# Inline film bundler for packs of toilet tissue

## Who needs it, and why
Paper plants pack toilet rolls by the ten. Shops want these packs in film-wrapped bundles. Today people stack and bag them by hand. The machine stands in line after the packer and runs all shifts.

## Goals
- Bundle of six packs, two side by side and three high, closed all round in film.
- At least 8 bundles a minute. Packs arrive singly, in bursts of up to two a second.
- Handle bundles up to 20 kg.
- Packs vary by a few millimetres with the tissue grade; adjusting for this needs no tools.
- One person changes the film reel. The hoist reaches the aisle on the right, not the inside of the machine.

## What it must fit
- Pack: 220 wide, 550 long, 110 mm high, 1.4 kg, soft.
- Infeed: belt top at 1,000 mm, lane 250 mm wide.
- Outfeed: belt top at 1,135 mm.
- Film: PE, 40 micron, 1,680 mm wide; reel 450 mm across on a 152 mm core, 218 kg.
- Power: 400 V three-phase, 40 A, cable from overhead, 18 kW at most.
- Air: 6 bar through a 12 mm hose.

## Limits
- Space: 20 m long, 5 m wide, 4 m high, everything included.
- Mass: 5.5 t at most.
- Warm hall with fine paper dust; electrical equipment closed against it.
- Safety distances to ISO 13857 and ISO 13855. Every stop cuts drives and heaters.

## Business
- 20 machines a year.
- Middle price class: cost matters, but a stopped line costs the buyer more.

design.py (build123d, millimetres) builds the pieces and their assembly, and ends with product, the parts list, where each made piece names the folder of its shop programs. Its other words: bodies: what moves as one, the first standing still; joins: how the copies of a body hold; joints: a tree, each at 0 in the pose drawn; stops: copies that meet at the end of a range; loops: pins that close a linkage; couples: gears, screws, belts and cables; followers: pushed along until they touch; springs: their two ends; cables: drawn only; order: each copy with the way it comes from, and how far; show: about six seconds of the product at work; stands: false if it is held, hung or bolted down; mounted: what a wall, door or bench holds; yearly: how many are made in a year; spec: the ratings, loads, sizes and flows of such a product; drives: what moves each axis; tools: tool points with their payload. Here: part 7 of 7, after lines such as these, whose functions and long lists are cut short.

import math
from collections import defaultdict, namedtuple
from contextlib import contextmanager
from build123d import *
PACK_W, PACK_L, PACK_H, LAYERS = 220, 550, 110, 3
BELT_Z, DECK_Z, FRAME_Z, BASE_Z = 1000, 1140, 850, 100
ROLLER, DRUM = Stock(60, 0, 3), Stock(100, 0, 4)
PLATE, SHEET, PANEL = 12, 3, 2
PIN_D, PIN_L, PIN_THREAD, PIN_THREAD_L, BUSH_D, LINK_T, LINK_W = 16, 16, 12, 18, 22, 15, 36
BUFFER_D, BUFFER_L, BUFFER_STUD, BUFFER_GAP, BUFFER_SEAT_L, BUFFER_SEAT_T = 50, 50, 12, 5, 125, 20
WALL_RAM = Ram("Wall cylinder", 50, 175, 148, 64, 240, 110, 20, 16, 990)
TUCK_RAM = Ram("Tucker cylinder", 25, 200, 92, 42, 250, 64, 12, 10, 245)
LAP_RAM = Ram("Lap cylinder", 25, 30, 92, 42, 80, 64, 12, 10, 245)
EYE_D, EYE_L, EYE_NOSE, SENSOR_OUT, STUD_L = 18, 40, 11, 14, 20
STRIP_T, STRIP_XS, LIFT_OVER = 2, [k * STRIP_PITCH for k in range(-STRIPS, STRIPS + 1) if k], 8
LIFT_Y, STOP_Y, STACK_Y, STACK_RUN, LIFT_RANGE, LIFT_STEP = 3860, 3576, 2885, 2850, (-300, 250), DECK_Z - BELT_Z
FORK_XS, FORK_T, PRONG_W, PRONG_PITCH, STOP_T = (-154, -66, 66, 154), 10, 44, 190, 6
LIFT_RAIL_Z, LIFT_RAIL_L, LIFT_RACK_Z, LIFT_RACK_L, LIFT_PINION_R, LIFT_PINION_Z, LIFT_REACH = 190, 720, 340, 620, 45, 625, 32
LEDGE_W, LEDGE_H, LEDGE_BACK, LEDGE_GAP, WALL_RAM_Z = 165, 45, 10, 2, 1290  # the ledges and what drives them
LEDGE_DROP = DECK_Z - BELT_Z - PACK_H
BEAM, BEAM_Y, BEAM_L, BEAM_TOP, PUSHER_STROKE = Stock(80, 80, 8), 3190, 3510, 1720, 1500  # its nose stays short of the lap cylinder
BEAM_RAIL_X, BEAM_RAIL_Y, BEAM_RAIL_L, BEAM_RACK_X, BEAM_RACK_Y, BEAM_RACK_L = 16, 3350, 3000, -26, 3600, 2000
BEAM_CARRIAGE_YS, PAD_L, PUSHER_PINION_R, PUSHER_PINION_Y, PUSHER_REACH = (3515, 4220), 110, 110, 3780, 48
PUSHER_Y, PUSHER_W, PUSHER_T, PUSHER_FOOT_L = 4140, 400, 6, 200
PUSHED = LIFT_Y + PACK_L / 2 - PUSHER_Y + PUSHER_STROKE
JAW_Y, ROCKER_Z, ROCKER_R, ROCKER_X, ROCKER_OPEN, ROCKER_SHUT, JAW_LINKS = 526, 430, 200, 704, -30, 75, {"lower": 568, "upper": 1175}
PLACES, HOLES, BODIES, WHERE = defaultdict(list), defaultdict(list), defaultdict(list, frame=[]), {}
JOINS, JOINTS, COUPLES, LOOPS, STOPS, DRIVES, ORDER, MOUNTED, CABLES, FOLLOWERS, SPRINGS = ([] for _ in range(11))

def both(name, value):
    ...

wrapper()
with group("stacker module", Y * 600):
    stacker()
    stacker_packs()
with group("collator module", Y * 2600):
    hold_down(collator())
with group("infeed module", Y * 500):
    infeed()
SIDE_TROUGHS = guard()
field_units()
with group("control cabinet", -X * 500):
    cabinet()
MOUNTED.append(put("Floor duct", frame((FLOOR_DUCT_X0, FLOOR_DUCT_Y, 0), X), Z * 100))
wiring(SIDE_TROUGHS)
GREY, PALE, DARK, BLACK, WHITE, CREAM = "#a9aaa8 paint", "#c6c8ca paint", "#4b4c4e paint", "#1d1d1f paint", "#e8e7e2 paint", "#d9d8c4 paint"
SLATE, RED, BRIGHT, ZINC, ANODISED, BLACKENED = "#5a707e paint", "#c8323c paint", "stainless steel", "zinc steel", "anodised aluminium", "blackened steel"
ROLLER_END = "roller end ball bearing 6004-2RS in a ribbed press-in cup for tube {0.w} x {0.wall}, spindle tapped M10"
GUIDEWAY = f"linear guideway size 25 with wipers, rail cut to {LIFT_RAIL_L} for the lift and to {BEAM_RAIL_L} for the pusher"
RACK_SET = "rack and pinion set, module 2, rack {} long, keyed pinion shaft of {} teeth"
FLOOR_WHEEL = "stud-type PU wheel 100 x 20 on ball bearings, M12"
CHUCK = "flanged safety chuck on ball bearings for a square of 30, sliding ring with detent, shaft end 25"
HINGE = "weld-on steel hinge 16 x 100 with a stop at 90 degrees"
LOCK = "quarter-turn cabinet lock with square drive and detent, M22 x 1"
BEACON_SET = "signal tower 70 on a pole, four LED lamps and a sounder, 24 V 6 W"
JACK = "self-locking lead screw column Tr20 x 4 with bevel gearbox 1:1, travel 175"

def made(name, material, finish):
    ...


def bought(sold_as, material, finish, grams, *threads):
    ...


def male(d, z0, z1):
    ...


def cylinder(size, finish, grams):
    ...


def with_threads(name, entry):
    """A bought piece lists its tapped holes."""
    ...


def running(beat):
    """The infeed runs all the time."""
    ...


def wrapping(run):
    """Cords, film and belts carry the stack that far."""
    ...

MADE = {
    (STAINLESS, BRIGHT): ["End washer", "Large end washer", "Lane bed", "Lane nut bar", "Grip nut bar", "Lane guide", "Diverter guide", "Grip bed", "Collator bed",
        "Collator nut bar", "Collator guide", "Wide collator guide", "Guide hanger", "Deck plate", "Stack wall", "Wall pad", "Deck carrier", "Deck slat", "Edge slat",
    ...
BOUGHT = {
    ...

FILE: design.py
    "Collator belt": bought("endless blue PU belt 1090 x 2, 6 N/mm at 1%, 4745 inside for 0.2% stretch, with six welded flights", "rubber", "#34508c rubber", 12500),
    "Lift rail": bought(GUIDEWAY, "bearing steel", "ground steel", 2300),
    "Lift carriage": bought(GUIDEWAY, "bearing steel", "ground steel", 510),
    "Lift rack": bought(RACK_SET.format(LIFT_RACK_L, LIFT_PINION_R), "steel C45", "bright steel", 2500),
    "Lift pinion": bought(RACK_SET.format(LIFT_RACK_L, LIFT_PINION_R), "steel C45", "bright steel", 1750),
    "End buffer": bought("cellular PU buffer 50 x 50 on a steel plate with stud M8 x 12, 90 J and 8 kN at a stroke of 25", "PU and steel", "black rubber", 90, male(8, 0, -BUFFER_STUD)),
    "Strip belt": bought("weldable green elastic PU belt 26 x 2, cut to 1640 for 2% stretch", "rubber", "#1c4a38 rubber", 100),
    "Deck cord": bought("weldable grey elastic PU belt 6 x 8, cut to 1640 for 2% stretch", "rubber", "#55585a rubber", 95),
    "Wall cylinder body": cylinder(WALL_RAM, ANODISED, 4700),
    "Wall cylinder slide": cylinder(WALL_RAM, "chrome", 2700),
    "Pusher rail": bought(GUIDEWAY, "bearing steel", "ground steel", 9600),
    "Pusher rack": bought(RACK_SET.format(BEAM_RACK_L, PUSHER_PINION_R), "steel C45", "bright steel", 8200),
    "Pusher pinion": bought(RACK_SET.format(BEAM_RACK_L, PUSHER_PINION_R), "cast PA12 on a steel shaft", "black plastic", 2200),
    "Jack column": bought(JACK, "aluminium and steel", GREY, 2900),
    "Jack spindle": bought(JACK, "steel C45", "bright steel", 1700),
    "Jack sleeve": bought(JACK, "steel C45", "bright steel", 300),
    "Jack slider": bought(JACK, "aluminium and bronze", DARK, 1100),
    "Jack knob": bought("knurled hand knob 60 with position dial, bore 12", "aluminium", ANODISED, 150),
    "Nip sleeve": bought("crowned rubber roller sleeve 100 x 110, 1000 long, 60 Shore A", "rubber NBR", "black rubber", 2100),
    "Nip bearing cup": bought(ROLLER_END.format(DRUM), "PA6", "black plastic", 170),
    "Nip bearing spindle": bought(ROLLER_END.format(DRUM), "bearing steel 100Cr6", "bright steel", 95),
    "Film reel": {**bought("reel of PE film 1680 wide, 40 micron, core 152", "LDPE", "#c9ccd2 plastic", 217600), "prop": True},
    "Reel brake": bought("spring-applied, air-released caliper brake with hand release, for a disc 14 thick, 25 N m", "cast iron", GREY, 1400),
    "Chuck housing": bought(CHUCK, "cast iron", GREY, 2300),
    "Chuck head": bought(CHUCK, "steel C45", "bright steel", 2400),
    "Chuck ring": bought(CHUCK, "steel C45", "bright steel", 760),
    "Floor wheel stud": bought(FLOOR_WHEEL, "bearing steel 100Cr6", "bright steel", 70, male(12, 0, -PLATE)),
    "Floor wheel ring": bought(FLOOR_WHEEL, "aluminium and PU", "black plastic", 330),
    "Dock coupling": bought("self-sealing flat-face air docking coupling, one half, for hose 6, M18 x 1", "brass", "nickel", 70, male(EYE_D, 0, -PLATE)),
    "Distance sensor": bought("analogue optical distance sensor M18 x 1, 30 to 200 mm, 24 V 1 W, M12 plug", "brass", "nickel", 60, male(EYE_D, 0, -EYE_NOSE)),
    "Former belt": bought("endless grip-faced belt 376 x 6, 3839 inside", "rubber", "#a5a39c rubber", 9000),
    "Discharge belt": bought("endless PU conveyor belt 496 x 2, 2178 inside", "rubber", "#34508c rubber", 2500),
    "Lap cylinder body": cylinder(LAP_RAM, ANODISED, 750),
    "Lap cylinder slide": cylinder(LAP_RAM, "chrome", 450),
    "Air heater": bought("flanged process air heater 230 V 750 W with thermocouple, thermal fuse and cranked nozzle", "stainless steel", "#2f6fc0 paint", 350),
    "Tucker cylinder body": cylinder(TUCK_RAM, ANODISED, 2100),
    "Tucker cylinder slide": cylinder(TUCK_RAM, "chrome", 900),
    "Ball bush block": bought("linear ball bearing 30 in an aluminium block, M8 on 58 x 58, with wipers", "aluminium", "aluminium", 735),
    "Jaw heater": bought("screw-in heating cartridge 230 V 400 W with thermocouple and thermal fuse, 10 x 100, M12", "stainless steel", BRIGHT, 60, male(12, 0, -10)),
    "Seal pad": bought("self-adhesive silicone strip 25 x 4 faced with PTFE glass cloth, 600 long", "silicone", "#8a6a48 rubber", 75),
    "Jaw spring": bought("die spring ISO 10243 green 32 x 44, free length 44, 80 N/mm", "spring steel", "#2f7a44 paint", 75),
    "Spring pin": bought("shoulder screw 16 x 90, M12, with locking patch", "alloy steel", BLACKENED, 190, male(PIN_THREAD, 0, -PIN_THREAD_L)),
    "Air inlet": bought("bulkhead air coupling with shut-off for hose 12, M22 x 1", "brass", "nickel", 90, male(22, 0, -20)),
    "Hinge frame leaf": bought(HINGE, "steel", "bright steel", 130),
    "Hinge door leaf": bought(HINGE, "steel", "bright steel", 80),
    "Door handle": bought("bow handle, centres 94, with two M6 inserts", "PA6-GF30", "black plastic", 60),
    "Door switch": bought("coded safety switch with magnetic latch, 24 V 1 W, M12 plug", "PBT", "black plastic", 90),
    "Door switch target": bought("coded target with latch plate for a safety switch", "PBT", "black plastic", 25),
    "Stop button": bought("emergency stop button 40, two break contacts 24 V 2 A, M22 x 1", "PA6", "#c0281e plastic", 60, male(22, 0, -12)),
    "Stop station": bought("emergency stop button 40 in a box with gland, two break contacts 24 V 2 A", "PC", "#c0281e plastic", 220),
    "Light curtain": bought("safety light curtain, one bar of a pair, type 4, field 530, resolution 30, with muting inputs, 24 V 4 W", "aluminium", "#e0b820 paint", 900),
    "Panel nut": bought("panel ring nut M22 x 1", "PA6", "black plastic", 3, {**male(22, 0, 8), "male": False}),
    "Touch screen": bought("operator touch panel 12 inch, 24 V 20 W, IP65", "aluminium and glass", DARK, 2800),
    "Trough grommet": bought("rubber grommet, hole 32, bore 25, for a wall of 3", "rubber", "black rubber", 5),
    "Door gasket": bought("self-adhesive soft PU foam strip 15 x 8, 4 kPa", "foam", "black rubber", 40),
    "Washer M6": {"bought": "ISO7089 M6"},
    "Horn screw": {"bought": "ISO10642 M4x12"},
    "Lock housing": bought(LOCK, "zinc", "chrome", 40, male(22, 0, -30)),
    "Lock spindle": bought(LOCK, "zinc", "chrome", 35),
    "Lock tongue": bought("tongue for a quarter-turn lock, square 8, 45 long, with ramps", "steel", ZINC, 20),
    "Cabinet cooler": bought("door-mounted enclosure cooling unit 230 V 600 W", "steel", WHITE, 38000),
    "Main switch": bought("lockable main isolator switch, three poles with neutral and earth terminals, 400 V 63 A", "PA6", "#c0281e plastic", 400),
    "Cable entry": bought("split cable gland frame with four clamping grommets", "PA6", "#8d8f88 plastic", 70),
    "Beacon pole": bought(BEACON_SET, "aluminium", "aluminium", 350),
    "Blue lens": bought(BEACON_SET, "PC", "#23308c plastic", 80),
    "Amber lens": bought(BEACON_SET, "PC", "#b86a1c plastic", 80),
    "Green lens": bought(BEACON_SET, "PC", "#35e08a plastic", 80),
    "Red lens": bought(BEACON_SET, "PC", "#4a1a1c plastic", 80),
    "Beacon sounder": bought(BEACON_SET, "PC", "black plastic", 90),
    "Supply inlet": bought("surface appliance inlet, five poles, 400 V 63 A", "PA6", "#c0281e plastic", 700),
    "Supply gland": bought("cable gland M32 x 1.5 for cable 18 to 22", "brass", "nickel", 90, male(32, 0, -10)),
    "Gland nut": bought("gland lock nut M32 x 1.5", "brass", "nickel", 20, {**male(32, 0, 5), "male": False}),
    "Board spacer": bought("hexagon spacer M3 x 10, male and female", "brass", "nickel", 2, male(3, 0, -5)),
    "Servo drive": bought("two-axis servo drive module, 600 V DC bus, 2 x 9 A, 27 A peak, with brake outputs and safe torque off", "aluminium", DARK, 5300),
    "Supply module": bought("line supply module with filter, 400 V 16 kW, 600 V DC bus", "aluminium", DARK, 9000),
    "Terminal rail": bought("rail of 60 plug-in terminal blocks with earth terminals, 500 V 24 A", "PA6", "grey plastic", 1500),
    "Motion controller": bought("motion controller for 20 axes with input, output and thermocouple slices, 24 V 40 W", "ABS", "grey plastic", 2000),
    "Safety controller": bought("safety controller, 28 inputs, 4 outputs, 24 V 8 W", "ABS", "#e0b820 plastic", 500),
    "Power supply": bought("rail power supply 400 V to 24 V DC, 20 A", "aluminium", "aluminium", 1500),
    "Circuit breaker": bought("circuit breaker block, 400 V 40 A, with two branch fuses and a residual current breaker 10 A", "PA6", "grey plastic", 1650),
    "Line contactor": bought("contactor, three poles, 400 V 40 A, coil 24 V 5 W", "PA6", "grey plastic", 900),
    "Heater relay": bought("solid-state relay on its heat sink, 230 V 20 A", "aluminium", "black plastic", 400),
    "Valve terminal": bought("fieldbus valve terminal, four 5/2 valves of 750 l/min, one on a pilot check plate, a proportional pressure regulator and eight sensor inputs, 24 V 12 W", "aluminium", GREY, 1600),
    "Heater box": bought("junction box with four heater sockets, 230 V 16 A, earthed", "aluminium", GREY, 900),
    "Air unit": bought("air filter and regulator with pressure switch, a purge outlet and a safety dump valve behind it, 6 bar, 24 V 3 W", "aluminium", GREY, 1300),
    "Screw M3x6": {"bought": "ISO4762 M3x6"},
    "Screw M4x20": {"bought": "ISO4762 M4x20"},
    "Screw M5x8": {"bought": "ISO4762 M5x8"},
    "Screw M5x12": {"bought": "ISO4762 M5x12"},
    "Screw M5x25": {"bought": "ISO4762 M5x25"},
    "Screw M6x12": {"bought": "ISO4762 M6x12"},
    "Screw M6x20": {"bought": "ISO4762 M6x20"},
    "Screw M6x25": {"bought": "ISO4762 M6x25"},
    "Screw M6x35": {"bought": "ISO4762 M6x35"},
    "Screw M6x90": {"bought": "ISO4762 M6x90"},
    "Screw M8x20": {"bought": "ISO4762 M8x20"},
    "Screw M8x25": {"bought": "ISO4762 M8x25"},
    "Screw M8x30": {"bought": "ISO4762 M8x30"},
    "Screw M8x55": {"bought": "ISO4762 M8x55"},
    "Screw M8x100": {"bought": "ISO4762 M8x100"},
    "Screw M10x25": {"bought": "ISO4762 M10x25"},
    "Screw M10x40": {"bought": "ISO4762 M10x40"},
    "Screw M12x25": {"bought": "ISO4762 M12x25"},
    "Tapping screw 13": {"bought": "TAPPING 4.8x13"},
    "Tapping screw 19": {"bought": "TAPPING 4.8x19"},
    "Tapping screw 32": {"bought": "TAPPING 4.8x32"},
}

# One cycle. While a stack runs through the former, the lift brings the third layer up to the ledges; they open, and close under the raised stack.
# The pusher takes that into the former, and the first is tucked, sealed and cut.
NEAR = LEDGE_DROP - SHEET - LEDGE_GAP
SHOW = [
    {"move": {**running(-1), **wrapping(600), "swing": 4, "lift": NEAR, **both("held packs", -NEAR), "dancer": 20}, "seconds": 0.8},
    {"move": {**running(-2), **wrapping(1100), **both("ledge", -WALL_RAM.stroke)}, "seconds": 0.7},
    {"move": {**running(-3), **wrapping(1700), "swing": 0, "lift": LIFT_STEP + LIFT_OVER, **both("held packs", -LEDGE_DROP)}, "seconds": 0.8},
    {"move": {**running(-4), **wrapping(2250), **both("ledge", 0), "dancer": 0}, "seconds": 0.7},
    {"move": {**running(-5), **wrapping(STACK_RUN), "swing": 4, "lift": LIFT_STEP, "pusher": PUSHER_STROKE - PUSHED}, "seconds": 0.8},
    {"move": {**running(-6), "pusher": PUSHER_STROKE, **both("layer pack", PUSHED), **both("tucker", 180), "lap sealer": -LAP_RAM.stroke, "dancer": -40}, "seconds": 1.1},
    {"move": {**running(-7), "swing": 0, "jaws": ROCKER_SHUT - ROCKER_OPEN, "pusher": PUSHER_STROKE / 2}, "seconds": 0.7},
    {"move": {"jaws": 0, "pusher": 0, **both("tucker", 0), "lap sealer": 0}, "seconds": 0.7},
]

product = {
    "name": "Inline film bundler for tissue packs",
    "yearly": 20,
    "pieces": {**{name: made(name, *look) for look, names in MADE.items() for name in names}, **{name: with_threads(name, entry) for name, entry in BOUGHT.items()}},
    "bodies": dict(BODIES),
    "joins": JOINS,
    "joints": JOINTS,
    "stops": STOPS,
    "loops": LOOPS,
    "couples": COUPLES,
    "followers": FOLLOWERS,
    "springs": SPRINGS,
    "drives": DRIVES,  # the swing is rated in mid-range, where its crank and link give 2.9:1
    "tools": [{"on": "Pusher plate-1", "at": [0, PUSHER_Y, DECK_Z + PACK_H], "payload_kg": 20}, {"on": "Lift fork-2", "at": [FORK_XS[1], LIFT_Y, BELT_Z], "payload_kg": 20}],
    # Rails
    #   400 V, three phases, neutral and earth, 40 A: supply inlet > main switch > circuit breaker > two line contactors in series > supply module.
    #   600 V DC, 27 A: supply module > bus links > servo drives 1 to 9.
    #   230 V, 7 A: behind both line contactors > residual current breaker > heater relays 1 and 2 (a jaw heater each) and 3 (air heater) > terminal rail > heater box.
    #   230 V, 3 A: branch fuse > cabinet cooler.
    #   24 V DC, 17 A of 20: power supply > supply module, 11 A for the drives' logic and the six brakes;
    #     and > fuse board, 6 A > motion controller, safety controller, door switches, light curtain and eyes, screen, stacker valves, film and sealer valves.
    #   Earth: supply > terminal rail > a stud each on the cabinet, its doors and skins, infeed, collator, stacker and sealer; sealer > unwinder and guard.
    #     Motors and heaters have an earth core.
    #   Air, 6 bar: inlet > air unit > stacker valves, regulated to 3.5 bar > ledges; > sealer valves > tuckers, lap cylinder; > film valves > nip cylinders, and their regulator > dock > reel brakes.
    #     Pilot check plates under their valves hold the lifted nip and lap sealer up when the air is dumped; the reel brakes are then released by hand.
    #     The air heater's flow is taken ahead of the dump valve, so that it cools the element after a stop.
    # Motors: one hybrid cable each (power, earth, brake, encoder), from its plug through a roof entry to its drive, which gives 9 A and 27 A peak an axis.
    #   Through the drop ducts and the left trough: drive 1 film feed and discharge belt; 2 former belt and jaws; 3 the tube grips.
    #   Through the trays, floor duct and riser: drive 4 infeed and metering belts; 5 the metering grips; 6 diverter belt and layer transfer;
    #   7 deck cords and swing; 8 collator belt and lift; 9 pusher. Peak currents: belt servo 6 A, axis servo 12 A, jaw servo 22 A.
    # Sensors: queue eye > terminal rail > motion controller; flight sensor, layer and stack eyes > stacker valves; jaw eye > sealer valves; reel eye, dancer eye and dancer sensor > film valves.
    #   Both reed switches of each cylinder share one cable to its valve terminal; the lift, pusher and tube belts wait for them.
    #   Each valve terminal has one bus and power cable; the thermocouples share the heaters' cables. The motion controller lights the signal tower.
    # Stops: four stop buttons, two stop stations, five door switches and the exit's light curtain, one cable each > terminal rail > safety controller, which takes the
    #   drives' torque away, drops both line contactors (drives and heaters) and opens the air unit's dump valve. The two muting eyes plug into the curtain's receiver.
    "cables": CABLES,
    "order": ORDER,
    "show": SHOW,
    "spec": {"grams": 4800000, "volts": 400, "watts": 18000, "hot": {"Upper seal bar-1": 160, "Air heater-1": 250, **{f"Jaw heater-{k}": 200 for k in (1, 2)}}},
    "stands": False,
    "mounted": MOUNTED,  # feet and soles are anchored; the cabinet and the floor duct stand by their weight
}
